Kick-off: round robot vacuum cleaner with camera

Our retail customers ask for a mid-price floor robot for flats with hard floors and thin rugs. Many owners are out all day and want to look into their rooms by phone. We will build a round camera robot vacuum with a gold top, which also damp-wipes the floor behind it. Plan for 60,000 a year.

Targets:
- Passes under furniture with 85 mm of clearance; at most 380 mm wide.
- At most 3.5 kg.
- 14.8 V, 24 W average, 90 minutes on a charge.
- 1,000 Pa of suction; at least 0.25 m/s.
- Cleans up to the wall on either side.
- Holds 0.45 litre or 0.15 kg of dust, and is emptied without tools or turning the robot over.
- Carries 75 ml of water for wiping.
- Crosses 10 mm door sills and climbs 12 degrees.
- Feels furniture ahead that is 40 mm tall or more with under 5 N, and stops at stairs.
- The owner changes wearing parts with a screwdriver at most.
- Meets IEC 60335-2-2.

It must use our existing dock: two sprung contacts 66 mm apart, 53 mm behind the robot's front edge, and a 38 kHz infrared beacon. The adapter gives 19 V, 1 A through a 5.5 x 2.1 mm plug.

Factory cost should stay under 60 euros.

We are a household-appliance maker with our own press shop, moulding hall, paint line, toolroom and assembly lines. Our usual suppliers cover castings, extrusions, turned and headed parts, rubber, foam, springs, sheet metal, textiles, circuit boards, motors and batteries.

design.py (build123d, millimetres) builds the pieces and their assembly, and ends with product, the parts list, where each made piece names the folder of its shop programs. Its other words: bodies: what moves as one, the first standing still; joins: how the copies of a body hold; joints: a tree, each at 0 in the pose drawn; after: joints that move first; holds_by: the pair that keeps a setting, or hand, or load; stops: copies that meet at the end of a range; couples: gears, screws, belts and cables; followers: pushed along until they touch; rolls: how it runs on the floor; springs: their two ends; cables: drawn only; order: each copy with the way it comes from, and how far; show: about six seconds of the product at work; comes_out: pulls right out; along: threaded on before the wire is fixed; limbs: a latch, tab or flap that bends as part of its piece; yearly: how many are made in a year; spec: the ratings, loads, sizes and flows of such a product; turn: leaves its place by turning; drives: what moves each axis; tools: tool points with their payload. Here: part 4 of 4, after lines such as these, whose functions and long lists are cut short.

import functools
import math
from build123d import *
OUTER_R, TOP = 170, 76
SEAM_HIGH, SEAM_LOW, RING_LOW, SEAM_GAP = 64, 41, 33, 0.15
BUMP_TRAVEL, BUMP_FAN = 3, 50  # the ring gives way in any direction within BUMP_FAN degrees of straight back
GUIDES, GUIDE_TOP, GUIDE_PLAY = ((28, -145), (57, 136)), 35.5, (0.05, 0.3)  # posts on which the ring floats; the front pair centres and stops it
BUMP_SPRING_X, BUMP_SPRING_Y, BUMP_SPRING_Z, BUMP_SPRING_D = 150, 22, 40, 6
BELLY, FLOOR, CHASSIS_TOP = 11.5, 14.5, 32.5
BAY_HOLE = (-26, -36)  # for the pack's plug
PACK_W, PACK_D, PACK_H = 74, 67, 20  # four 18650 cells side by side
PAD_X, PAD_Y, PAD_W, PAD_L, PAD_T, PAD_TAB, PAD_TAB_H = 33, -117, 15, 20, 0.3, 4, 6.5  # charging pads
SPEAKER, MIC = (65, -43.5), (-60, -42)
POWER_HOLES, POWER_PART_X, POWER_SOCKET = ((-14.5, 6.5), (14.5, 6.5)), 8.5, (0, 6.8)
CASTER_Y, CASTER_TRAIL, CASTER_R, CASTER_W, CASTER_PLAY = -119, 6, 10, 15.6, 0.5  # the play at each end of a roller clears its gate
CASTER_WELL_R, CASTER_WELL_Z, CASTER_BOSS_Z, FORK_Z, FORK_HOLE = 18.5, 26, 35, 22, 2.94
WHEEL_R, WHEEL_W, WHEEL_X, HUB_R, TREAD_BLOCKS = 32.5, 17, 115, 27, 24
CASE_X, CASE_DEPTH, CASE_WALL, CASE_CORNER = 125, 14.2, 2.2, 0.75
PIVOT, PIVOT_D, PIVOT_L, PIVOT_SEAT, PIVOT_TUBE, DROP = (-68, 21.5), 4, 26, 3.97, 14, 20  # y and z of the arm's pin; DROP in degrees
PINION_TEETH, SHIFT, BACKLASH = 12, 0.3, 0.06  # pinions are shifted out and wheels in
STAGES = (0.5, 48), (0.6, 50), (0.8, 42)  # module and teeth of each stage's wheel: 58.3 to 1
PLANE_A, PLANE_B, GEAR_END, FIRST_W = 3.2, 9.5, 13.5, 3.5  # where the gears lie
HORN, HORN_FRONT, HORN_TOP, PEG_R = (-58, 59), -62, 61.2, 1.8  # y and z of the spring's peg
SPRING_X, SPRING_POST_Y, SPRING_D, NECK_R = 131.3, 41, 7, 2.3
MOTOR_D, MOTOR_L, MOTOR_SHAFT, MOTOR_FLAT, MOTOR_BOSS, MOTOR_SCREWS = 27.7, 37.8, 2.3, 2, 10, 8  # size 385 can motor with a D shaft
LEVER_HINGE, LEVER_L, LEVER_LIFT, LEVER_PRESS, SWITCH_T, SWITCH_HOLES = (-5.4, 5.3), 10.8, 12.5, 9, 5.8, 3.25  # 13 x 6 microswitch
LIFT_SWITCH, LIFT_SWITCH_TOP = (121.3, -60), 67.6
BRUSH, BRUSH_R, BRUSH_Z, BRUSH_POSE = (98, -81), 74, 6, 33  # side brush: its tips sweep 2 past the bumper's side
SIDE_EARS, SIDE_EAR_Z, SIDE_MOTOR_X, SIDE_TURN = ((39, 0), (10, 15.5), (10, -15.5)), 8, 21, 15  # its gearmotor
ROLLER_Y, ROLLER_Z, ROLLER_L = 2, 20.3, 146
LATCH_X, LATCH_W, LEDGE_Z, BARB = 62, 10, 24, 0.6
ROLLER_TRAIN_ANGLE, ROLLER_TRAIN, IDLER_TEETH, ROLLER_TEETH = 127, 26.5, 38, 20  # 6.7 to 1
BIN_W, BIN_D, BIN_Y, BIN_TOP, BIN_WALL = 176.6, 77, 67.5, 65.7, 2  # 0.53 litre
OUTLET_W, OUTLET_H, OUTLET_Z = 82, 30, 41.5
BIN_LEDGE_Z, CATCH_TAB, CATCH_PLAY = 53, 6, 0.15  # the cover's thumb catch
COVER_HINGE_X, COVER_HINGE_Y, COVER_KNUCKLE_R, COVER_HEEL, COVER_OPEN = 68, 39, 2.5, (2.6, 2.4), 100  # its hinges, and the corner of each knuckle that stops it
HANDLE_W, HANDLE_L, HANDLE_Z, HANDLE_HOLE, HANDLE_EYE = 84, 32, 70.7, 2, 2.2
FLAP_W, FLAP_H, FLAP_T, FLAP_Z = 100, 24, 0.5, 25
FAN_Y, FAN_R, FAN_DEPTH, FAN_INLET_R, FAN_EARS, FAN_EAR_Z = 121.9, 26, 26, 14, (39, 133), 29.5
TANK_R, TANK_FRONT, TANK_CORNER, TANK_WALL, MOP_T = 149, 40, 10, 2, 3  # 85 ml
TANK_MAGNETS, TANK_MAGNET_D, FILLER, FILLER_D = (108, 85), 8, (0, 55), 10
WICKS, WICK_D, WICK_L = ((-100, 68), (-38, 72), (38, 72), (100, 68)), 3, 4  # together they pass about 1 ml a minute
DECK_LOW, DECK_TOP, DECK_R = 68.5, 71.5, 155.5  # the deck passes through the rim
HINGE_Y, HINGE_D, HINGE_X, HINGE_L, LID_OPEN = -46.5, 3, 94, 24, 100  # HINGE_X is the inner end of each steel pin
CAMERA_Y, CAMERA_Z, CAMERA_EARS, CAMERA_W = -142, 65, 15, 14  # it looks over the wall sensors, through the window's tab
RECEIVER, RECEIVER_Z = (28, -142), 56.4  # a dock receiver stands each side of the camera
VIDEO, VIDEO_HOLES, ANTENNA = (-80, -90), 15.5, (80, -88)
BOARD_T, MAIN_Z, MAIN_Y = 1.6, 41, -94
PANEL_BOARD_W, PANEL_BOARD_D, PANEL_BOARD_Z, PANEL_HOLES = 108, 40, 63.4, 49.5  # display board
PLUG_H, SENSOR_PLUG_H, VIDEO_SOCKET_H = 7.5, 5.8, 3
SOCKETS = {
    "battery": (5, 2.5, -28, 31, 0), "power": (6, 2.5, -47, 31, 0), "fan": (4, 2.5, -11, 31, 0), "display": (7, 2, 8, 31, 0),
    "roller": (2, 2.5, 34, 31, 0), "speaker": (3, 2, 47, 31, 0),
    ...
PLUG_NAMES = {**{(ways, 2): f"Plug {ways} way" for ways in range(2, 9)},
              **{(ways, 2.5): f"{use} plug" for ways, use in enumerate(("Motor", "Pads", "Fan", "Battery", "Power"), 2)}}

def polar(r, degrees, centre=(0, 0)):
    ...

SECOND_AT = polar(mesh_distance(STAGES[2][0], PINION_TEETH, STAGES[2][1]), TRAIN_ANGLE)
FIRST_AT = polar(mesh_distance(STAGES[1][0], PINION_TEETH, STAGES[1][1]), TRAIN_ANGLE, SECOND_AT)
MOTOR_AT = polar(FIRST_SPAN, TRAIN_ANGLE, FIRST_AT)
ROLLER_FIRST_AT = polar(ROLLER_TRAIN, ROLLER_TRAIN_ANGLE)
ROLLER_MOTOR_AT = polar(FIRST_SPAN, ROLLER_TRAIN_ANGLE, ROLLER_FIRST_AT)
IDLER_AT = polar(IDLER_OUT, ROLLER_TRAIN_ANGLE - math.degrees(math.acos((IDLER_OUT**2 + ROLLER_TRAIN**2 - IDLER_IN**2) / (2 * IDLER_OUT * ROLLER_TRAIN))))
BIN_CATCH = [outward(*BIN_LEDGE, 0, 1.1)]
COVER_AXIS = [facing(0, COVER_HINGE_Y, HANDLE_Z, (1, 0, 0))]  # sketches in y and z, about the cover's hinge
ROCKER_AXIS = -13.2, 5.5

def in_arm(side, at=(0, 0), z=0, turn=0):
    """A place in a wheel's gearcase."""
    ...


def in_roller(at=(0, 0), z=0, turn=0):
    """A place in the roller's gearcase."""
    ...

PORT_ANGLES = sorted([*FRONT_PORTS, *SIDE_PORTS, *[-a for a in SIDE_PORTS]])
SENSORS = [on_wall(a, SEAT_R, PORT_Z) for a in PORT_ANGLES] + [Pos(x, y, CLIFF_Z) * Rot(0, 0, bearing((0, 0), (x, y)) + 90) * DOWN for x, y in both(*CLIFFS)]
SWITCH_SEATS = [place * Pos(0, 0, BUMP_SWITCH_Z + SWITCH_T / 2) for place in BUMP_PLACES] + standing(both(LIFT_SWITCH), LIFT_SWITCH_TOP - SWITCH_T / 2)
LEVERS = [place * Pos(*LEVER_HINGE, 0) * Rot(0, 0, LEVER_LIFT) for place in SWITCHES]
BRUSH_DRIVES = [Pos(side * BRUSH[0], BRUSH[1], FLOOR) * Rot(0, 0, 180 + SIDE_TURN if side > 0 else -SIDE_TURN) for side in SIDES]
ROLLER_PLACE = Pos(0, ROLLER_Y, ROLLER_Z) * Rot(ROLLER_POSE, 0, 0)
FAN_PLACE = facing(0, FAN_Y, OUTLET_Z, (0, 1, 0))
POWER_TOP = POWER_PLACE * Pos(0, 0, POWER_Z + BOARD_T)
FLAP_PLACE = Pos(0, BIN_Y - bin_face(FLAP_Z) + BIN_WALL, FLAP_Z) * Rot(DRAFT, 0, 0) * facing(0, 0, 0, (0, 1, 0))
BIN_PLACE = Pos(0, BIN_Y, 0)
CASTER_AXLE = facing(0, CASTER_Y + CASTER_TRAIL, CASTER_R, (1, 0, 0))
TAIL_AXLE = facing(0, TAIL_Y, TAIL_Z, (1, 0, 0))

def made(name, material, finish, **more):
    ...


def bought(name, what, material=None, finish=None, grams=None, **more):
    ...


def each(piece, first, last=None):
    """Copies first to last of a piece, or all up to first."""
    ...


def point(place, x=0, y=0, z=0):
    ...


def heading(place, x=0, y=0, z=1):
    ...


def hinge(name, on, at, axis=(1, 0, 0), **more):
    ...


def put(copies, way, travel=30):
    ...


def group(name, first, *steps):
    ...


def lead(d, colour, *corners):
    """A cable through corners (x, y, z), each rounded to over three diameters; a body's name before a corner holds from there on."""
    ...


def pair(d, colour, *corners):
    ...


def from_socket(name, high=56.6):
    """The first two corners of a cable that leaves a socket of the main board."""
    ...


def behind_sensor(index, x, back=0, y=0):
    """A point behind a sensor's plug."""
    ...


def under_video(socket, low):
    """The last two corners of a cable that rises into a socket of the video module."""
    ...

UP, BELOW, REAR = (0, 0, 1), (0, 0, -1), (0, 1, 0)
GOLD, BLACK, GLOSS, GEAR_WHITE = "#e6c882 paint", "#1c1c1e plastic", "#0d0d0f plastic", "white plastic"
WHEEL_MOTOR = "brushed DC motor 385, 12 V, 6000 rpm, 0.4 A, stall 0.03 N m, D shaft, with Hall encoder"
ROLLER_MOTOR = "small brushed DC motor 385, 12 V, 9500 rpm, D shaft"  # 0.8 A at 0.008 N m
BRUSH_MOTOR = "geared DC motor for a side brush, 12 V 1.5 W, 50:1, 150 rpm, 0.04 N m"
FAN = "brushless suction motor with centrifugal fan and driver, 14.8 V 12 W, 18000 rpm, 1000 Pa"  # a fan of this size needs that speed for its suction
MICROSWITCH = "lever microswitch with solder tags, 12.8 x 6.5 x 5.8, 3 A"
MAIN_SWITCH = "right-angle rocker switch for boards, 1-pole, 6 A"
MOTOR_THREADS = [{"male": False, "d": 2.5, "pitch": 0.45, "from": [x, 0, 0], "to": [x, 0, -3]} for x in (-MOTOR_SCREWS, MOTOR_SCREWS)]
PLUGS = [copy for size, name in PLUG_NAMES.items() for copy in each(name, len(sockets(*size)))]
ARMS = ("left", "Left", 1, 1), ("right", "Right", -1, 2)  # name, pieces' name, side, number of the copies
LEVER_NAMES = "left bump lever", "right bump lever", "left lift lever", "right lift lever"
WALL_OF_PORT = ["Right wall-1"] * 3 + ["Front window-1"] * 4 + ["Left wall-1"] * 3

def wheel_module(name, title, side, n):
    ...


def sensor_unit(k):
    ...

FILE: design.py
def side_leads(name, side, n):
    flip = lambda *corners: [(side * x, y, z) for x, y, z in corners]
    encoder = CASE_X - MOTOR_L - 2.6, MOTOR_AT[0]
    tag = LIFT_SWITCH[0], LIFT_SWITCH[1] + 4.2
    chain = range(5, 10) if side > 0 else range(4, -1, -1)
    cliff, outer_cliff = len(PORT_ANGLES) + n - 1, len(PORT_ANGLES) + n + 1
    return [
        *pair(1.4, "red", *from_socket(f"{name} wheel"), *flip((90, -76, 56.6)), f"{name} arm", *flip((*encoder, 56.6), (*encoder, WHEEL_R + MOTOR_AT[1] + 12.5))),
        *pair(1, "yellow", *from_socket(f"{name} lift", 59), *flip((38, -90, 59), (38, -100, 59), (104, -100, 59), (tag[0], -74, 57), (*tag, 57), (*tag, LIFT_SWITCH_TOP - SWITCH_T / 2 - 0.6))),
        *pair(1.1, "red", *from_socket(f"{name} brush", 55), *[point(BRUSH_DRIVES[n - 1], SIDE_MOTOR_X - 5, 0, z) for z in (55 - FLOOR, 23)]),
        *pair(1, "blue", *from_socket(f"{name} bump", 55), *[point(SWITCH_SEATS[n - 1], 0, y, z) for y, z in ((11, 18), (11, 0), (5, 0))]),
        *pair(1, "white", *from_socket(f"{name} cliff", 55), behind_sensor(cliff, side * 1.5, 19), behind_sensor(cliff, side * 1.5)),
        *pair(1, "white", *from_socket(f"{name} cliff", 58), *flip((62, -108, 58), (100, -106, 53)), behind_sensor(outer_cliff, 0, 9), behind_sensor(outer_cliff, 0)),
        *pair(1, "orange", *from_socket(f"{name} wall", 53.5), *flip((33, -137, 52.5)), "bumper", behind_sensor(chain[0], -side * 1.5, 8), behind_sensor(chain[0], -side * 1.5)),
        *[lead(1, colour, "bumper", *[behind_sensor(k, x, back, y) for k, x, back in ((a, side * 1.5, 0), (a, side * 1.5, 3.8), (b, -side * 1.5, 3.8), (b, -side * 1.5, 0))])
          for a, b in zip(chain, chain[1:]) for colour, y in (("orange", 0.55), ("black", -0.55))],
        *pair(0.8, "green", *from_socket("dock", 58.5), (SOCKETS["dock"][2], -100, 58.5), *flip((RECEIVER[0], -100, 58.5), (RECEIVER[0], RECEIVER[1] + 7, 61.5), (RECEIVER[0], RECEIVER[1] + 7, RECEIVER_Z + BOARD_T))),
        lead(1.2, "red" if side > 0 else "black", *from_socket("pads", 54.5), *flip((15, -136.5, 54.5), (15, -136.5, 27), (PAD_X, PAD_Y - 10.45, 27), (PAD_X, PAD_Y - 10.45, BELLY - PAD_T + PAD_TAB_H))),
    ]


BUMP_BACK, BUMP_ASIDE = polar(BUMP_TRAVEL, BUMP_FAN)
BUMP_SWING = math.degrees((BUMP_ASIDE - 0.25) / (GUIDES[1][1] - GUIDES[0][1]))
ROLLER_TERMINALS = [point(in_roller(polar(9, ROLLER_TRAIN_ANGLE + a, ROLLER_MOTOR_AT), -MOTOR_L - 5)) for a in (90, -90)]

product = {
    "name": "Round camera robot vacuum cleaner",
    "yearly": 60000,
    "pieces": {
        **made("Chassis", "PC-ABS", BLACK), **made("Deck", "PC-ABS", BLACK), **made("Battery door", "PC-ABS", BLACK),
        **made("Lid", "ABS", GOLD), **made("Left panel", "ABS", GOLD), **made("Right panel", "ABS", GOLD), **made("Display panel", "ABS", GOLD),
        **made("Display window", "acrylic", "#45454a smoked plastic"), **made("Light mask", "ABS", BLACK),
        **made("Rim", "PC-ABS", GLOSS), **made("Lower strip", "PC-ABS", BLACK), **made("Front window", "PC", "#18181b smoked plastic"),
        **made("Left wall", "PC-ABS", BLACK), **made("Right wall", "PC-ABS", BLACK), **made("Rear wall", "PC-ABS", BLACK), **made("Sensor cap", "PC", "#505056 smoked plastic"),
        **made("Sensor baffle", "ABS", BLACK), **made("Tail fork", "acetal (POM)", BLACK), **made("Tail roller", "PA6", GEAR_WHITE), **made("Battery pad", "foam", "dark grey foam"),
        **made("Left gearcase", "PA6-GF30", BLACK), **made("Right gearcase", "PA6-GF30", BLACK), **made("Left gear cover", "PA6-GF30", BLACK), **made("Right gear cover", "PA6-GF30", BLACK),
        **made("Pinion", "brass C360", "brass"), **made("First gear", "acetal (POM)", GEAR_WHITE), **made("Second gear", "PA6", "#e8e0c8 plastic"), **made("Output gear", "acetal (POM)", GEAR_WHITE),
        **made("Axle", "stainless steel 303", "stainless steel"), **made("Wheel hub", "acetal (POM)", BLACK), **made("Tyre", "TPE", "#4a4a4c rubber"), **made("Pivot cap", "PA6-GF30", BLACK),
        **made("Wheel spring", "stainless steel 304", "stainless steel"), **made("Bumper spring", "stainless steel 304", "stainless steel"),
        **made("Caster fork", "acetal (POM)", BLACK), **made("Caster roller", "PA6", GEAR_WHITE), **made("Caster stem", "cold-heading steel C10C", "zinc steel"),
        **made("Brush hub", "PA6", BLACK), **made("Roller housing", "ABS", BLACK), **made("Roller gearcase", "PA6-GF30", BLACK), **made("Roller cover", "PA6-GF30", BLACK),
        **made("Idler gear", "PA6", "#e8e0c8 plastic"), **made("Roller gear", "acetal (POM)", GEAR_WHITE), **made("Roller core", "PVC", "#303034 plastic"),
        **made("Drive cap", "ABS", "grey plastic"), **made("Idle cap", "PA6", "grey plastic"), **made("Roller bush", "acetal (POM)", GEAR_WHITE),
        **made("Roller blade", "rubber NBR", "#2f7fc4 rubber"), **made("Roller guard", "ABS", "#38383c plastic"), **made("Scraper", "rubber NBR", "black rubber"),
        **made("Bin", "PC", "clear"), **made("Bin cover", "ABS", "#38383c plastic"), **made("Bin handle", "ABS", "#e0b020 plastic"), **made("Bin flap", "rubber NBR", "black rubber"),
        **made("Inlet gasket", "foam", "dark grey foam"), **made("Outlet gasket", "foam", "dark grey foam"), **made("Fan gasket", "foam", "dark grey foam"),
        **made("Filter gasket", "foam", "dark grey foam"), **made("Fan pad", "rubber NBR", "black rubber"), **made("Duct", "ABS", BLACK), **made("Charging pad", "brass C260", "nickel"),
        **made("Tank", "ABS", "#38383c plastic"), **made("Tank cover", "ABS", "#38383c plastic"), **made("Tank plug", "silicone", "grey rubber"),
        **made("Mop", "felt", "#6f9fd8 felt"),
        **made("Main board", "FR4", "green"), **made("Display board", "FR4", "green"), **made("Power board", "FR4", "green"), **made("Sensor board", "FR4", "green"),
        **made("Receiver board", "FR4", "green"),
        **bought("Wheel motor", WHEEL_MOTOR, "steel", "zinc steel", 78, threads=MOTOR_THREADS), **bought("Wheel rotor", WHEEL_MOTOR, "steel", "dark grey steel", 4),
        **bought("Roller motor", ROLLER_MOTOR, "steel", "zinc steel", 75.2, threads=MOTOR_THREADS), **bought("Roller rotor", ROLLER_MOTOR, "steel", "steel", 0.5),
        **bought("Brush gearmotor", BRUSH_MOTOR, "ABS and steel", "#55555a plastic", 52), **bought("Brush shaft", BRUSH_MOTOR, "acetal", GEAR_WHITE, 3),
        **bought("Fan", FAN, "PBT and steel", "#2a2a2d plastic", 105), **bought("Fan impeller", FAN, "PBT and steel", "grey plastic", 25),
        **bought("Microswitch", MICROSWITCH, "pbt", "black plastic", 0.52), **bought("Microswitch lever", MICROSWITCH, "stainless steel 301", "stainless steel", 0.1),
        **bought("Main switch", MAIN_SWITCH, "pa66", "black plastic", 1.8), **bought("Main switch rocker", MAIN_SWITCH, "pa66", "red plastic", 0.5),
        **bought("Charging jack", "DC barrel socket PJ-102AH, 5.5 x 2.1, for boards, 24 V 2.5 A", "pbt", "black plastic", 1.65),
        **bought("Battery", "lithium-ion battery pack 4S1P 18650, 14.8 V 3400 mAh, with protection board, thermistor and socket", "cells in a PVC sleeve", "blue plastic", 215),
        **bought("Camera", "camera module 1280 x 720, 3.3 V 0.3 W, with lens and bracket", "plastic and glass", "black plastic", 7),
        **bought("Video module", "Wi-Fi video module 38 x 38, 5 V 1.5 W, with card slot", "FR4", "#1d4f91 plastic", 12),
        **bought("Antenna", "adhesive 2.4 GHz antenna 40 x 10", "polyimide", "black plastic", 0.6),
        **bought("Speaker", "voice speaker 28 across, 8 ohm, 0.5 W, with leads", "zinc steel", "zinc steel", 5.5),
        **bought("Microphone", "electret microphone 6 across, with lead and plug", "aluminium", "aluminium", 0.2),
        **{k: v for ways in range(2, 9) for k, v in bought(PLUG_NAMES[ways, 2], f"JST PH header with plug, {ways} way, 2 A", "pa66", GEAR_WHITE, 0.1 * ways).items()},
        **{k: v for ways in range(2, 7) for k, v in bought(PLUG_NAMES[ways, 2.5], f"JST XH header with plug, {ways} way, 3 A", "pa66", GEAR_WHITE, 0.1 + 0.15 * ways).items()},
        **bought("Sensor plug", "JST SH header with plug, 4 way, 1 A", "pa66", GEAR_WHITE, 0.15), **bought("Wick", "polyester fibre wick 3 x 4", "felt", "white felt", 0.01),
        **bought("Key spring", "touch key spring 6 across, free length 11, with solder tail", "tinned spring steel", "tin", 0.1),
        **bought("Filter", "pleated air filter element 96 x 49 x 10", "filter paper", "white", 14), **bought("Mesh", "framed polyester mesh pre-filter 96 x 49", "polyester", "grey plastic", 5),
        **bought("Bristle strip", "nylon strip brush 146 x 14.7", "nylon bristles", "#8fc4e8 plastic", 4), **bought("Bristle tuft", "nylon bristle tuft in a soft TPE sleeve, 70 long", "nylon bristles", "black plastic", 0.45),
        **bought("Inner bush", "sintered bronze bush 6 x 9 x 5", "sintered bronze", "bronze", 1.2), **bought("Outer bush", "sintered bronze bush 4 x 8 x 4", "sintered bronze", "bronze", 1),
        **bought("Journal bush", "sintered bronze bush 12 x 15 x 4", "sintered bronze", "bronze", 1.7),
        **bought("Guide washer", "penny washer 3.2 x 12 x 0.8", "steel", "zinc steel", 0.65), **bought("Fan washer", "large washer ISO 7093 M3", "steel", "zinc steel", 0.35),
        **bought("Hook washer", "ISO7089 M2.5"), **bought("Magnet", "MAGNET 6x2"),
        **bought("Tank magnet", "MAGNET 8x2"), **bought("Hook tape", "hook-and-loop tape 16 x 86, hook side self-adhesive", "nylon fabric", "black fabric", 0.7),
        **bought("Gear pin", "ISO2338 2x16"), **bought("Caster clip", "DIN6799 3.2"), **bought("Axle clip", "DIN6799 3.2"),
        **bought("Caster pin", "axle pin 3 x 22, grooved at one end", "steel", "steel", 1.2), **bought("Hinge pin", "hardened dowel pin 3 x 24, ISO 8734", "hardened steel", "steel", 1.3),
        **bought("Pivot pin", "grooved pin 4 x 26, half-length centre grooves, ISO 8743", "steel", "steel", 2.5),
        **{k: v for use in ("Handle", "Cover") for k, v in bought(f"{use} pin", "grooved pin 2 x 8, half-length grooves, ISO 8745", "steel", "steel", 0.2).items()},
        **bought("Motor screw", "ISO7045 M2.5x5"), **bought("Hub screw", "ISO7045 M2.5x8"), **bought("Switch screw", "TAPPING 1.7x9.5"),
        **{f"{use} screw": {"bought": "TAPPING 2.9x9.5"} for use in ("Deck", "Guide", "Pivot", "Gearmotor", "Housing", "Duct", "Fan", "Door", "Main board")},
        **{f"{use} screw": {"bought": "TAPPING 2.2x9.5"} for use in ("Ring", "Gearcase")},
        **{f"{use} screw": {"bought": "TAPPING 2.2x6.5"} for use in ("Hook", "Small board", "Brush", "Tail")},
    },
    "bodies": {
        "body": ["Chassis-1"],
        "bumper": ["Rim-1", "Lower strip-1", "Front window-1", "Left wall-1", "Right wall-1", *each("Rear wall", 2), *each("Ring screw", 10), *each("Sensor cap", 10), *each("Sensor board", 10),
                   *each("Sensor baffle", 10), *each("Sensor plug", 10), *each("Hook washer", 5, 6), *each("Hook screw", 5, 6)],
        **{body: copies for name, title, side, n in ARMS for body, copies in {
            f"{name} arm": [f"{title} gearcase-1", f"{title} gear cover-1", f"Wheel motor-{n}", f"Inner bush-{n}", f"Outer bush-{n}", f"Pivot pin-{n}",
                            *each("Gear pin", 2 * n - 1, 2 * n), *each("Motor screw", 2 * n - 1, 2 * n), *each("Gearcase screw", 4 * n - 3, 4 * n)],
            f"{name} wheel": [f"Axle-{n}", f"Axle clip-{n}", f"Output gear-{n}", f"Wheel hub-{n}", f"Tyre-{n}", f"Hub screw-{n}"],
            f"{name} second gear": [f"Second gear-{n}"], f"{name} first gear": [f"First gear-{n}"], f"{name} rotor": [f"Wheel rotor-{n}", f"Pinion-{n}"],
            f"{name} brush": [f"Brush shaft-{n}", f"Brush hub-{n}", f"Brush screw-{n}", *each("Bristle tuft", 2 * n - 1, 2 * n)],
        }.items()},
        "caster swivel": ["Caster fork-1", "Caster stem-1", "Caster clip-1", "Caster pin-1"], "caster roller": ["Caster roller-1"], "tail roller": ["Tail roller-1"],
        "roller": ["Roller core-1", "Drive cap-1", "Idle cap-1", "Roller gear-1", *each("Roller blade", 2), *each("Bristle strip", 2)],
        "roller idler": ["Idler gear-1"], "roller first gear": ["First gear-3"], "roller rotor": ["Roller rotor-1", "Pinion-3"],
        "fan": ["Fan impeller-1"], "lid": ["Lid-1", "Magnet-3", "Magnet-4", *each("Hinge pin", 2)],
        "bin": ["Bin-1", "Bin flap-1", "Filter-1", "Filter gasket-1", "Mesh-1"],
        "bin cover": ["Bin cover-1", *each("Handle pin", 2), *each("Cover pin", 2)], "bin handle": ["Bin handle-1"],
        **{name: [f"Microswitch lever-{k + 1}"] for k, name in enumerate(LEVER_NAMES)}, "main switch": ["Main switch rocker-1"],
    },
    "joins": [
        *[[panel, "Deck-1", "glue"] for panel in ("Left panel-1", "Right panel-1", "Display panel-1", "Antenna-1", "Magnet-1", "Magnet-2")],
        ["Display window-1", "Display panel-1", "glue"], ["Magnet-3", "Lid-1", "glue"], ["Magnet-4", "Lid-1", "glue"],
        *[[f"Sensor cap-{k + 1}", seat, "glue"] for k, seat in enumerate(WALL_OF_PORT + ["Chassis-1"] * 4)],
        *[join for k in range(1, 15) for join in ([f"Sensor board-{k}", f"Sensor cap-{k}", "glue"], [f"Sensor plug-{k}", f"Sensor board-{k}", "solder"])],
        *[[part, "Chassis-1", "glue"] for part in ("Speaker-1", "Microphone-1", *each("Battery pad", 5), *each("Charging pad", 2))],
        *[[pin, "Lid-1", "press"] for pin in each("Hinge pin", 2)],  # shut in between the hole's floor and the end of the deck's slot
        *[join for name, title, side, n in ARMS for join in (
            *[[part, f"{title} gearcase-1", "press"] for part in (f"Inner bush-{n}", f"Pivot pin-{n}")],
            [f"Outer bush-{n}", f"{title} gear cover-1", "press"], [f"Output gear-{n}", f"Axle-{n}", "press"], [f"Tyre-{n}", f"Wheel hub-{n}", "press"],
            [f"Axle clip-{n}", f"Axle-{n}", "snap"],
            [f"Hub screw-{n}", f"Axle-{n}", "glue"],  # thread locker; the axle's flats carry the torque
            *[[tuft, f"Brush hub-{n}", "glue"] for tuft in each("Bristle tuft", 2 * n - 1, 2 * n)])],
        ["Caster stem-1", "Caster fork-1", "press"], ["Caster pin-1", "Caster fork-1", "press"], ["Caster clip-1", "Caster stem-1", "snap"],
        ["Caster pin-2", "Tail fork-1", "press"], ["Journal bush-1", "Roller gearcase-1", "press"], ["Outer bush-3", "Roller cover-1", "press"],
        # Each pinion slides on, so that no force goes through the motor; its flat carries the torque, and retaining compound keeps it there
        *[[f"Pinion-{k}", rotor, "glue"] for k, rotor in enumerate((*each("Wheel rotor", 2), "Roller rotor-1"), 1)],
        *[[f"Motor screw-{2 * k - j}", motor, "glue"] for k, motor in enumerate((*each("Wheel motor", 2), "Roller motor-1"), 1) for j in (1, 0)],  # thread locker
        *[[part, "Roller core-1", "glue"] for part in (*each("Roller blade", 2), *each("Bristle strip", 2), "Drive cap-1", "Idle cap-1")],
        ["Roller guard-1", "Roller housing-1", "snap"], ["Scraper-1", "Roller guard-1", "glue"], ["Inlet gasket-1", "Roller housing-1", "glue"],
        ["Outlet gasket-1", "Duct-1", "glue"], ["Fan gasket-1", "Duct-1", "glue"], ["Filter gasket-1", "Filter-1", "glue"],
        ["Bin flap-1", "Bin-1", "glue"], *[[pin, "Bin cover-1", "press"] for pin in each("Handle pin", 2) + each("Cover pin", 2)],
        ["Tank cover-1", "Tank-1", "weld"], ["Tank plug-1", "Tank cover-1", "press"], *[[wick, "Tank-1", "press"] for wick in each("Wick", 4)],
        *[join for tape in each("Hook tape", 4) for join in ([tape, "Tank-1", "glue"], ["Mop-1", tape, "sew"])],  # the felt clings to the hooks and peels off for washing
        *[join for n in (1, 2) for join in (
            [f"Tank magnet-{n}", "Chassis-1", "glue"], [f"Tank magnet-{n + 2}", "Tank cover-1", "glue"], [f"Tank magnet-{n + 2}", f"Tank magnet-{n}", "magnet"])],
        *[[spring, "Display board-1", "solder"] for spring in each("Key spring", 2)],
        *[[plug, "Main board-1", "solder"] for plug in PLUGS], *[[part, "Power board-1", "solder"] for part in ("Power plug-2", "Main switch-1", "Charging jack-1")],
    ],
    "joints": [
        *[joint for name, title, side, n in ARMS for joint in (
            hinge(f"{name} arm", "body", (side * WHEEL_X, *PIVOT), range=[-DROP, 0], lifted=True),
            hinge(f"{name} wheel", f"{name} arm", point(in_arm(side))),
            hinge(f"{name} second gear", f"{name} arm", point(in_arm(side, SECOND_AT, PLANE_B))),
            hinge(f"{name} first gear", f"{name} arm", point(in_arm(side, FIRST_AT, PLANE_B))),
            hinge(f"{name} rotor", f"{name} arm", point(in_arm(side, MOTOR_AT))),
            hinge(f"{name} brush", "body", (side * BRUSH[0], BRUSH[1], FLOOR), (0, 0, -side)))],
        hinge("caster swivel", "body", (0, CASTER_Y, CASTER_WELL_Z), UP),
        hinge("caster roller", "caster swivel", point(CASTER_AXLE)),
        hinge("tail roller", "body", point(TAIL_AXLE)),
        hinge("roller", "body", point(in_roller())),
        hinge("roller idler", "body", point(in_roller(IDLER_AT, PLANE_B))),
        hinge("roller first gear", "body", point(in_roller(ROLLER_FIRST_AT, PLANE_B))),
        hinge("roller rotor", "body", point(in_roller(ROLLER_MOTOR_AT))),
        hinge("fan", "body", point(FAN_PLACE, z=18), REAR),
        # The ring floats in the plane
        {"name": "bumper", "type": "turn-slide", "on": "body", "moves": "bumper", "at": [0, GUIDES[1][1], RING_LOW], "axis": REAR, "about": UP,
         "range": {"slide": [0, BUMP_TRAVEL], "turn": [-BUMP_SWING, BUMP_SWING]}, "after": {"bumper.slide": BUMP_BACK}},
        hinge("lid", "body", (0, HINGE_Y, DECK_TOP), range=[0, LID_OPEN], holds_by="hand"),  # magnets hold it shut, and its weight holds it past upright
        {"name": "bin", "type": "slide", "on": "body", "moves": "bin", "at": [0, BIN_Y, FLOOR], "axis": UP, "range": [0, 70], "comes_out": True, "after": {"lid": LID_OPEN}, "holds_by": "hand"},
        hinge("bin cover", "bin", point(BIN_PLACE * COVER_AXIS[0]), (-1, 0, 0), range=[0, COVER_OPEN], after={"lid": LID_OPEN, "bin": 70, "catch": 5}, holds_by=["Bin cover-1", "Bin-1"]),
        hinge("bin handle", "bin cover", (0, BIN_Y, HANDLE_Z), range=[0, 180], after={"lid": LID_OPEN}, holds_by="hand"),
        *[hinge(name, "body", point(place), heading(place, z=-1), range=[0, 10.5]) for name, place in zip(LEVER_NAMES, LEVERS)],
        hinge("main switch", "body", point(POWER_TOP, -POWER_PART_X, ROCKER_AXIS[0] + 1, ROCKER_AXIS[1]), UP, range=[0, 20], holds_by=["Main switch rocker-1", "Main switch-1"]),
    ],
    "stops": [
        *[stop for name, title, side, n in ARMS for stop in (
            {"joint": f"{name} arm", "at": 0, "between": [f"{title} gearcase-1", "Deck-1"]}, {"joint": f"{name} arm", "at": -DROP, "between": [f"{title} gearcase-1", "Chassis-1"]})],
        *[{"joint": "bumper.slide", "at": end, "between": ["Lower strip-1", "Chassis-1"]} for end in (0, BUMP_TRAVEL)],
        *[{"joint": "lid", "at": end, "between": ["Lid-1", "Deck-1"]} for end in (0, LID_OPEN)],
        {"joint": "bin", "at": 0, "between": ["Bin-1", "Chassis-1"]},
        *[{"joint": "bin cover", "at": end, "between": ["Bin cover-1", "Bin-1"]} for end in (0, COVER_OPEN)],
        *[{"joint": "bin handle", "at": end, "between": ["Bin handle-1", "Bin cover-1"]} for end in (0, 180)],
    ],
    "couples": [
        *[couple for name, title, side, n in ARMS for couple in (
            {"follows": f"{name} second gear", "drive": f"{name} wheel", "ratio": -STAGES[2][1] / PINION_TEETH, "between": [f"Second gear-{n}", f"Output gear-{n}"]},
            {"follows": f"{name} first gear", "drive": f"{name} second gear", "ratio": -STAGES[1][1] / PINION_TEETH, "between": [f"First gear-{n}", f"Second gear-{n}"]},
            {"follows": f"{name} rotor", "drive": f"{name} first gear", "ratio": -STAGES[0][1] / PINION_TEETH, "between": [f"Pinion-{n}", f"First gear-{n}"]})],
        {"follows": "roller idler", "drive": "roller", "ratio": -ROLLER_TEETH / IDLER_TEETH, "between": ["Idler gear-1", "Roller gear-1"]},
        {"follows": "roller first gear", "drive": "roller idler", "ratio": -IDLER_TEETH / PINION_TEETH, "between": ["First gear-3", "Idler gear-1"]},
        {"follows": "roller rotor", "drive": "roller first gear", "ratio": -STAGES[0][1] / PINION_TEETH, "between": ["Pinion-3", "First gear-3"]},
    ],
    "followers": [{"joint": name, "between": [f"Microswitch lever-{k + 1}", by], "toward": -1}
                  for k, (name, by) in enumerate(zip(LEVER_NAMES, ("Lower strip-1", "Lower strip-1", "Left gearcase-1", "Right gearcase-1")))],
    "limbs": [{"name": "flap", "of": "Bin flap-1", "box": [[-FLAP_W / 2 - 1, -1, -1], [FLAP_W / 2 + 1, FLAP_H - 6, 2]], "at": point(FLAP_PLACE, 0, FLAP_H - 6, FLAP_T / 2), "axis": [1, 0, 0], "range": [0, 60]},
              {"name": "catch", "of": "Bin cover-1", "box": [[-LATCH_W, -BIN_D / 2 - 2 * CATCH_TAB, BIN_LEDGE_Z - 4], [LATCH_W, -BIN_D / 2, BIN_TOP - 0.5]],
               "at": point(BIN_PLACE * BIN_CATCH[0], 0, 1.1, BIN_TOP - 0.5), "axis": [-1, 0, 0], "range": [0, 5]}],
    "springs": [spring for name, title, side, n in ARMS for spring in (
        {"copy": f"Wheel spring-{n}", "from": [f"{name} arm", [side * SPRING_X, HORN[0] + PEG_R, HORN[1]]], "to": ["body", [side * SPRING_X, SPRING_POST_Y - NECK_R, HORN[1]]]},
        {"copy": f"Bumper spring-{n}", "from": ["body", [side * BUMP_SPRING_X, NECK_R - BUMP_SPRING_Y, BUMP_SPRING_Z]], "to": ["bumper", [side * BUMP_SPRING_X, BUMP_SPRING_Y - NECK_R, BUMP_SPRING_Z]]})],
    "drives": [
        *[drive for name, title, side, n in ARMS for drive in (
            {"joint": f"{name} wheel", "by": [f"Wheel motor-{n}", f"Wheel rotor-{n}"], "rated": 0.15, "peak": 0.5, "speed": 528},
            {"joint": f"{name} brush", "by": [f"Brush gearmotor-{n}", f"Brush shaft-{n}"], "rated": 0.04, "peak": 0.1, "speed": 900})],
        {"joint": "roller", "by": ["Roller motor-1", "Roller rotor-1"], "rated": 0.045, "peak": 0.12, "speed": 7200},
        {"joint": "fan", "by": ["Fan-1", "Fan impeller-1"], "rated": 0.004, "peak": 0.006, "speed": 108000},
    ],
    "tools": [{"on": "Bin-1", "at": [0, BIN_Y, 35], "payload_kg": 0.15}],
    "rolls": {"along": [0, -1, 0], "wheels": [["left wheel", "Tyre-1"], ["right wheel", "Tyre-2"], ["caster roller", "Caster roller-1"]]},
    # Rails: VBAT, 14.8 V and 2 A (4.5 A peak) from the pack, by the battery lead, two contacts a pole, through the 5 A fuse;
    #   it goes out and back by the power lead (wired 1 to 6), two contacts each way, through the main switch, which so cuts every drive, and is then VM.
    #   VIN, 19 V 1 A from the jack (power lead) or the pads (3 way XH plug), each with a fuse and a surge diode, feeds a BQ24610 that charges the pack by itself,
    #   flat or switched off: 16.8 V, 0.9 A, 0 to 45 C by the thermistor on the battery lead's fifth core; it starts a flat pack and ends the charge at 0.35 A,
    #   over the 0.2 A that the idle robot takes. +5V 1.5 A: step-down from VM. +3V3 0.4 A: regulator from +5V.
    # Wheel motors: a DRV8871 bridge each, limited to 1.1 A, shorted to brake; their Hall encoders share the 6 way wheel leads.
    # Roller (cut off at 1.9 A) and side brushes (0.5 A): low-side MOSFETs with a diode and a shunt, 2 way XH leads.
    # Fan (0.8 A): its own driver; VM, ground, PWM and speed signal by the 4 way XH fan lead.
    # ADC inputs of the STM32: ten wall sensors (two 8 way harnesses) and four cliff sensors (two 5 way), each on its own plug, with steady +3V3 for the receiver
    #   and pulsed VIR for the LED, so that daylight is read and taken off; rails and motor currents through a multiplexer.
    #   What is too low for the bumper lifts the nose; the cliff sensors and the gyroscope's tilt report that, and the robot backs off.
    # Logic inputs: two 38 kHz receivers for dock and remote control (5 way, pinned as the cliff leads), two bump and two lift switches (2 way);
    #   a lift switch closes only in the last 2 mm of its wheel's drop, so a sill does not stop the drives.
    # Display and touch keys, which stop the drives: six-core flat cable in a 7 way plug. Video module: +5V and serial line, 4 way; camera, antenna and microphone hang on it. Speaker: amplifier, 3 way.
    # The leads to the pack and to the deck lie in loops, so that either can be drawn out and unplugged.
    "cables": [
        *pair(1.8, "red", *from_socket("battery"), (-28, -50, 56.6), (6, -50, 48.5), (6, BAY_HOLE[1], 48.5), (*BAY_HOLE, 48.5), (*BAY_HOLE, FLOOR + PACK_H + PLUG_H)),
        *pair(1.8, "red", *from_socket("power"), (-55, -28, 56.6), (-95.5, -5, 56.6), (-95.5, 64, 56.6), point(POWER_TOP, *POWER_SOCKET, 35.6), point(POWER_TOP, *POWER_SOCKET, PLUG_H)),
        *pair(1.4, "blue", *from_socket("fan"), (-11, -32, 56.6), (-95.5, 10, 52), (-95.5, 108, 52), (-72, 134, 48), (-46, 141, OUTLET_Z), (-FAN_R, 141, OUTLET_Z)),
        *pair(1, "white", *from_socket("display"), (20, -72, 56.6), (20, -116, 56.6), (7, -116, 56.6), (7, -85, 56.6), (7, -85, PANEL_BOARD_Z)),
        *[lead(1.4, colour, *[(x + shift, y, z) for x, y, z in from_socket("roller")], (27 + shift, -44, 56.6), (27 + shift, *end[1:]), end)
          for colour, shift, end in zip(("red", "black"), (1, -1), ROLLER_TERMINALS)],
        *pair(1, "red", *from_socket("speaker", 54), (*SPEAKER, 54), (*SPEAKER, FLOOR + 6)),
        *pair(1.1, "white", *from_socket("video", 55), (-30, -92, 55), (-30, -84, 55), (-78, -84, 55), *under_video("main", 55)),
        *pair(0.6, "orange", (0, CAMERA_Y + 4.5, 60.5), (0, -126, 60.5), (-50, -112, 60.5), *under_video("camera", 57.5)),
        lead(1.1, "black", (-72, -81, PANEL_BOARD_Z - 2.4), (-72, -81, 57.5), (-56, -74, 60), (64, -74, 60), (64, ANTENNA[1], 60), (64, ANTENNA[1], DECK_LOW - 0.6)),
        *pair(0.7, "grey", (*MIC, FLOOR + 2.7), (*MIC, 53), (MIC[0], -18, 53), (-70, -18, 53), (-70, -45, 53), *under_video("mic", 53)),
        *[cable for name, title, side, n in ARMS for cable in side_leads(name, side, n)],
    ],
    "order": [
        {"put": ["Chassis-1"]},
        put(each("Charging pad", 2) + each("Tank magnet", 2) + each("Battery pad", 5), BELOW, 40), put(["Speaker-1", "Microphone-1", "Microswitch-1", "Microswitch lever-1", "Microswitch-2", "Microswitch lever-2"], UP, 60),
        put(each("Switch screw", 2), UP),
        *[step for k in range(10, 14) for step in (sensor_unit(k), put(f"@sensor {k + 1}", UP, 50))],
        group("caster", "Caster fork-1", put("Caster stem-1", BELOW, 40), put("Caster roller-1", BELOW), put("Caster pin-1", (1, 0, 0))),
        put("@caster", BELOW, 45), put("Caster clip-1", (-1, 0, 0), 12),
        group("tail", "Tail fork-1", put("Tail roller-1", BELOW), put("Caster pin-2", (1, 0, 0))), put("@tail", BELOW), put(each("Tail screw", 2), BELOW),
        *[put([f"Brush gearmotor-{n}", f"Brush shaft-{n}"], UP, 60) for n in (1, 2)], put(each("Gearmotor screw", 6), UP),
        *[step for arm in ARMS for step in wheel_module(*arm)],
        {"put": each("Pivot cap", 2), "path": [[0, 0, 0.2], [0, -1.5, 0], [0, 0, 2], [0, -3.5, 0], [0, 0, 50]]}, put(each("Pivot cap", 3, 4), UP, 50), put(each("Pivot screw", 4), UP),
        put(each("Wheel spring", 2), UP), put(each("Hook washer", 2), UP), put(each("Hook screw", 2), UP),
        group("roller motor", ["Roller motor-1", "Roller rotor-1"], put("Pinion-3", (1, 0, 0))),
        group("roller cover", "Roller cover-1", put("Outer bush-3", (-1, 0, 0))),
        group("roller drive", "Roller gearcase-1", put("Journal bush-1", (-1, 0, 0)), put(each("Gear pin", 5, 6), (1, 0, 0)), put("@roller motor", (-1, 0, 0)), put(each("Motor screw", 5, 6), (1, 0, 0)),
              put(["First gear-3", "Roller gear-1"], (1, 0, 0)), put("Idler gear-1", (1, 0, 0)), put("@roller cover", (1, 0, 0)), put(each("Gearcase screw", 9, 11), (1, 0, 0))),
        group("roller", "Roller core-1", *[step for k, way in enumerate((1, -1), 1) for step in (
            put(f"Roller blade-{k}", heading(ROLLER_PLACE, y=way, z=0)), put(f"Bristle strip-{k}", heading(ROLLER_PLACE, z=way)))],
              put("Drive cap-1", (1, 0, 0)), put("Idle cap-1", (-1, 0, 0)), put("Roller bush-1", (-1, 0, 0))),

        group("roller unit", "Roller housing-1", put("@roller", BELOW, 45), put("@roller drive", (1, 0, 0), 60), put(each("Gearcase screw", 12, 13), (1, 0, 0)), put("Inlet gasket-1", REAR)),
        put("@roller unit", UP, 75), put(each("Housing screw", 3), BELOW),
        group("duct", "Duct-1", put("Outlet gasket-1", (0, -1, 0)), put("Fan gasket-1", REAR)), put("@duct", UP, 60), put(each("Duct screw", 2), UP),
        put(each("Fan pad", 2), UP, 45), put(["Fan-1", "Fan impeller-1"], UP, 60), put(each("Fan washer", 2), UP, 45), put(each("Fan screw", 2), UP),
        group("power board", "Power board-1", put(["Main switch-1", "Main switch rocker-1"], UP), put(["Charging jack-1", "Power plug-2"], UP)),
        put("@power board", UP, 55), put(each("Small board screw", 2), UP),
        group("main board", "Main board-1", put(PLUGS, UP)), put("@main board", UP, 40), put(each("Main board screw", 4), UP),
        *[sensor_unit(k) for k in range(10)],
        group("bumper", "Lower strip-1", put("Front window-1", UP, 45), put(["Left wall-1", "Right wall-1"], UP, 45), put("Rear wall-1", UP, 45), put("Rear wall-2", UP, 45),
              *[put(f"@sensor {k + 1}", heading(SENSORS[k], z=-1), 25) for k in range(10)], put("Rim-1", UP), put(each("Ring screw", 10), BELOW, 55)),
        put("@bumper", UP, 60), put(each("Guide washer", 4), UP, 45), put(each("Guide screw", 4), UP),
        put(each("Bumper spring", 2), UP, 45), put(each("Hook washer", 3, 6), UP, 40), put(each("Hook screw", 3, 6), UP),
        group("display", "Display board-1", put(each("Key spring", 2), UP)),
        group("deck", "Deck-1", put(["Magnet-1", "Magnet-2", "Display panel-1"], UP), put("Display window-1", UP), put("Light mask-1", BELOW, 70),
              put("@display", BELOW, 70), put(["Camera-1", "Video module-1", "Antenna-1", *each("Receiver board", 2)], BELOW, 70), put(each("Small board screw", 3, 10), BELOW),
              put(["Microswitch-3", "Microswitch lever-3", "Microswitch-4", "Microswitch lever-4"], BELOW, 70), put(each("Switch screw", 3, 4), BELOW)),
        put("@deck", UP, 70), put(each("Deck screw", 6), BELOW, 55),
        group("bin cover", "Bin cover-1", put("Bin handle-1", UP), put("Handle pin-1", (1, 0, 0), 15), put("Handle pin-2", (-1, 0, 0), 15)),
        group("filter", "Filter-1", put("Filter gasket-1", REAR)),
        group("bin", "Bin-1", {"put": ["Bin flap-1"], "path": [[0, 5, 0], [0, 0, 50]]}, put("@filter", UP, 55), put("Mesh-1", UP, 55), put("@bin cover", UP),
              put("Cover pin-1", (1, 0, 0), 30), put("Cover pin-2", (-1, 0, 0), 30)),
        put("@bin", UP, 70),
        group("lid", "Lid-1", put(["Magnet-3", "Magnet-4"], BELOW), put("Hinge pin-1", (1, 0, 0)), put("Hinge pin-2", (-1, 0, 0))),
        put("@lid", UP), put(["Left panel-1", "Right panel-1"], UP),
        put("Battery-1", BELOW, 40), put("Battery door-1", BELOW), put(each("Door screw", 2), BELOW),
        group("guard", "Roller guard-1", put("Scraper-1", BELOW)), put("@guard", BELOW),
        *[step for n in (1, 2) for step in (group(f"brush {n}", f"Brush hub-{n}", put(each("Bristle tuft", 2 * n - 1, 2 * n), UP)), put(f"@brush {n}", BELOW), put(f"Brush screw-{n}", BELOW))],
        group("tank", "Tank-1", put("Tank cover-1", UP), put(["Tank plug-1", *each("Tank magnet", 3, 4)], UP), put(each("Hook tape", 4) + each("Wick", 4), BELOW), put("Mop-1", BELOW)),
        put("@tank", BELOW),
    ],
    "show": [
        {"move": {"roll": 350, "left brush": 1080, "right brush": 1080, "roller": 2160, "fan": 7200}, "seconds": 2.5, "steady": True},
        {"move": {"bumper.slide": BUMP_TRAVEL}, "seconds": 0.3},
        {"move": {"roll": 250, "bumper.slide": 0, "caster swivel": 180}, "seconds": 0.9},
        {"move": {"lid": LID_OPEN}, "seconds": 0.9},
        {"move": {"bin handle": 90}, "seconds": 0.5},
        {"move": {"bin": 70}, "seconds": 0.7},
        {"move": {"catch": 5, "bin handle": 0}, "seconds": 0.2},
        {"move": {"bin cover": COVER_OPEN}, "seconds": 0.5},
    ],
    "spec": {"size": [2 * OUTER_R, 2 * OUTER_R, TOP], "grams": 3000, "volts": 14.8, "watts": 24, "run_hours": 1.5,
             "flows": [{"of": "air", "bar": 0.01, "in": [0, ROLLER_Y + 14, BELLY + 2], "out": [-FAN_R - 4, FAN_Y + FAN_DEPTH / 2, OUTLET_Z + FAN_R - 9], "open": {"flap": 60}, "bore": 5},
                       {"of": "water", "bar": 0, "in": [*FILLER, MOP_T + TANK_WALL + 1], "out": [*WICKS[2], MOP_T + WICK_L + 0.5], "bore": 1}]},
}
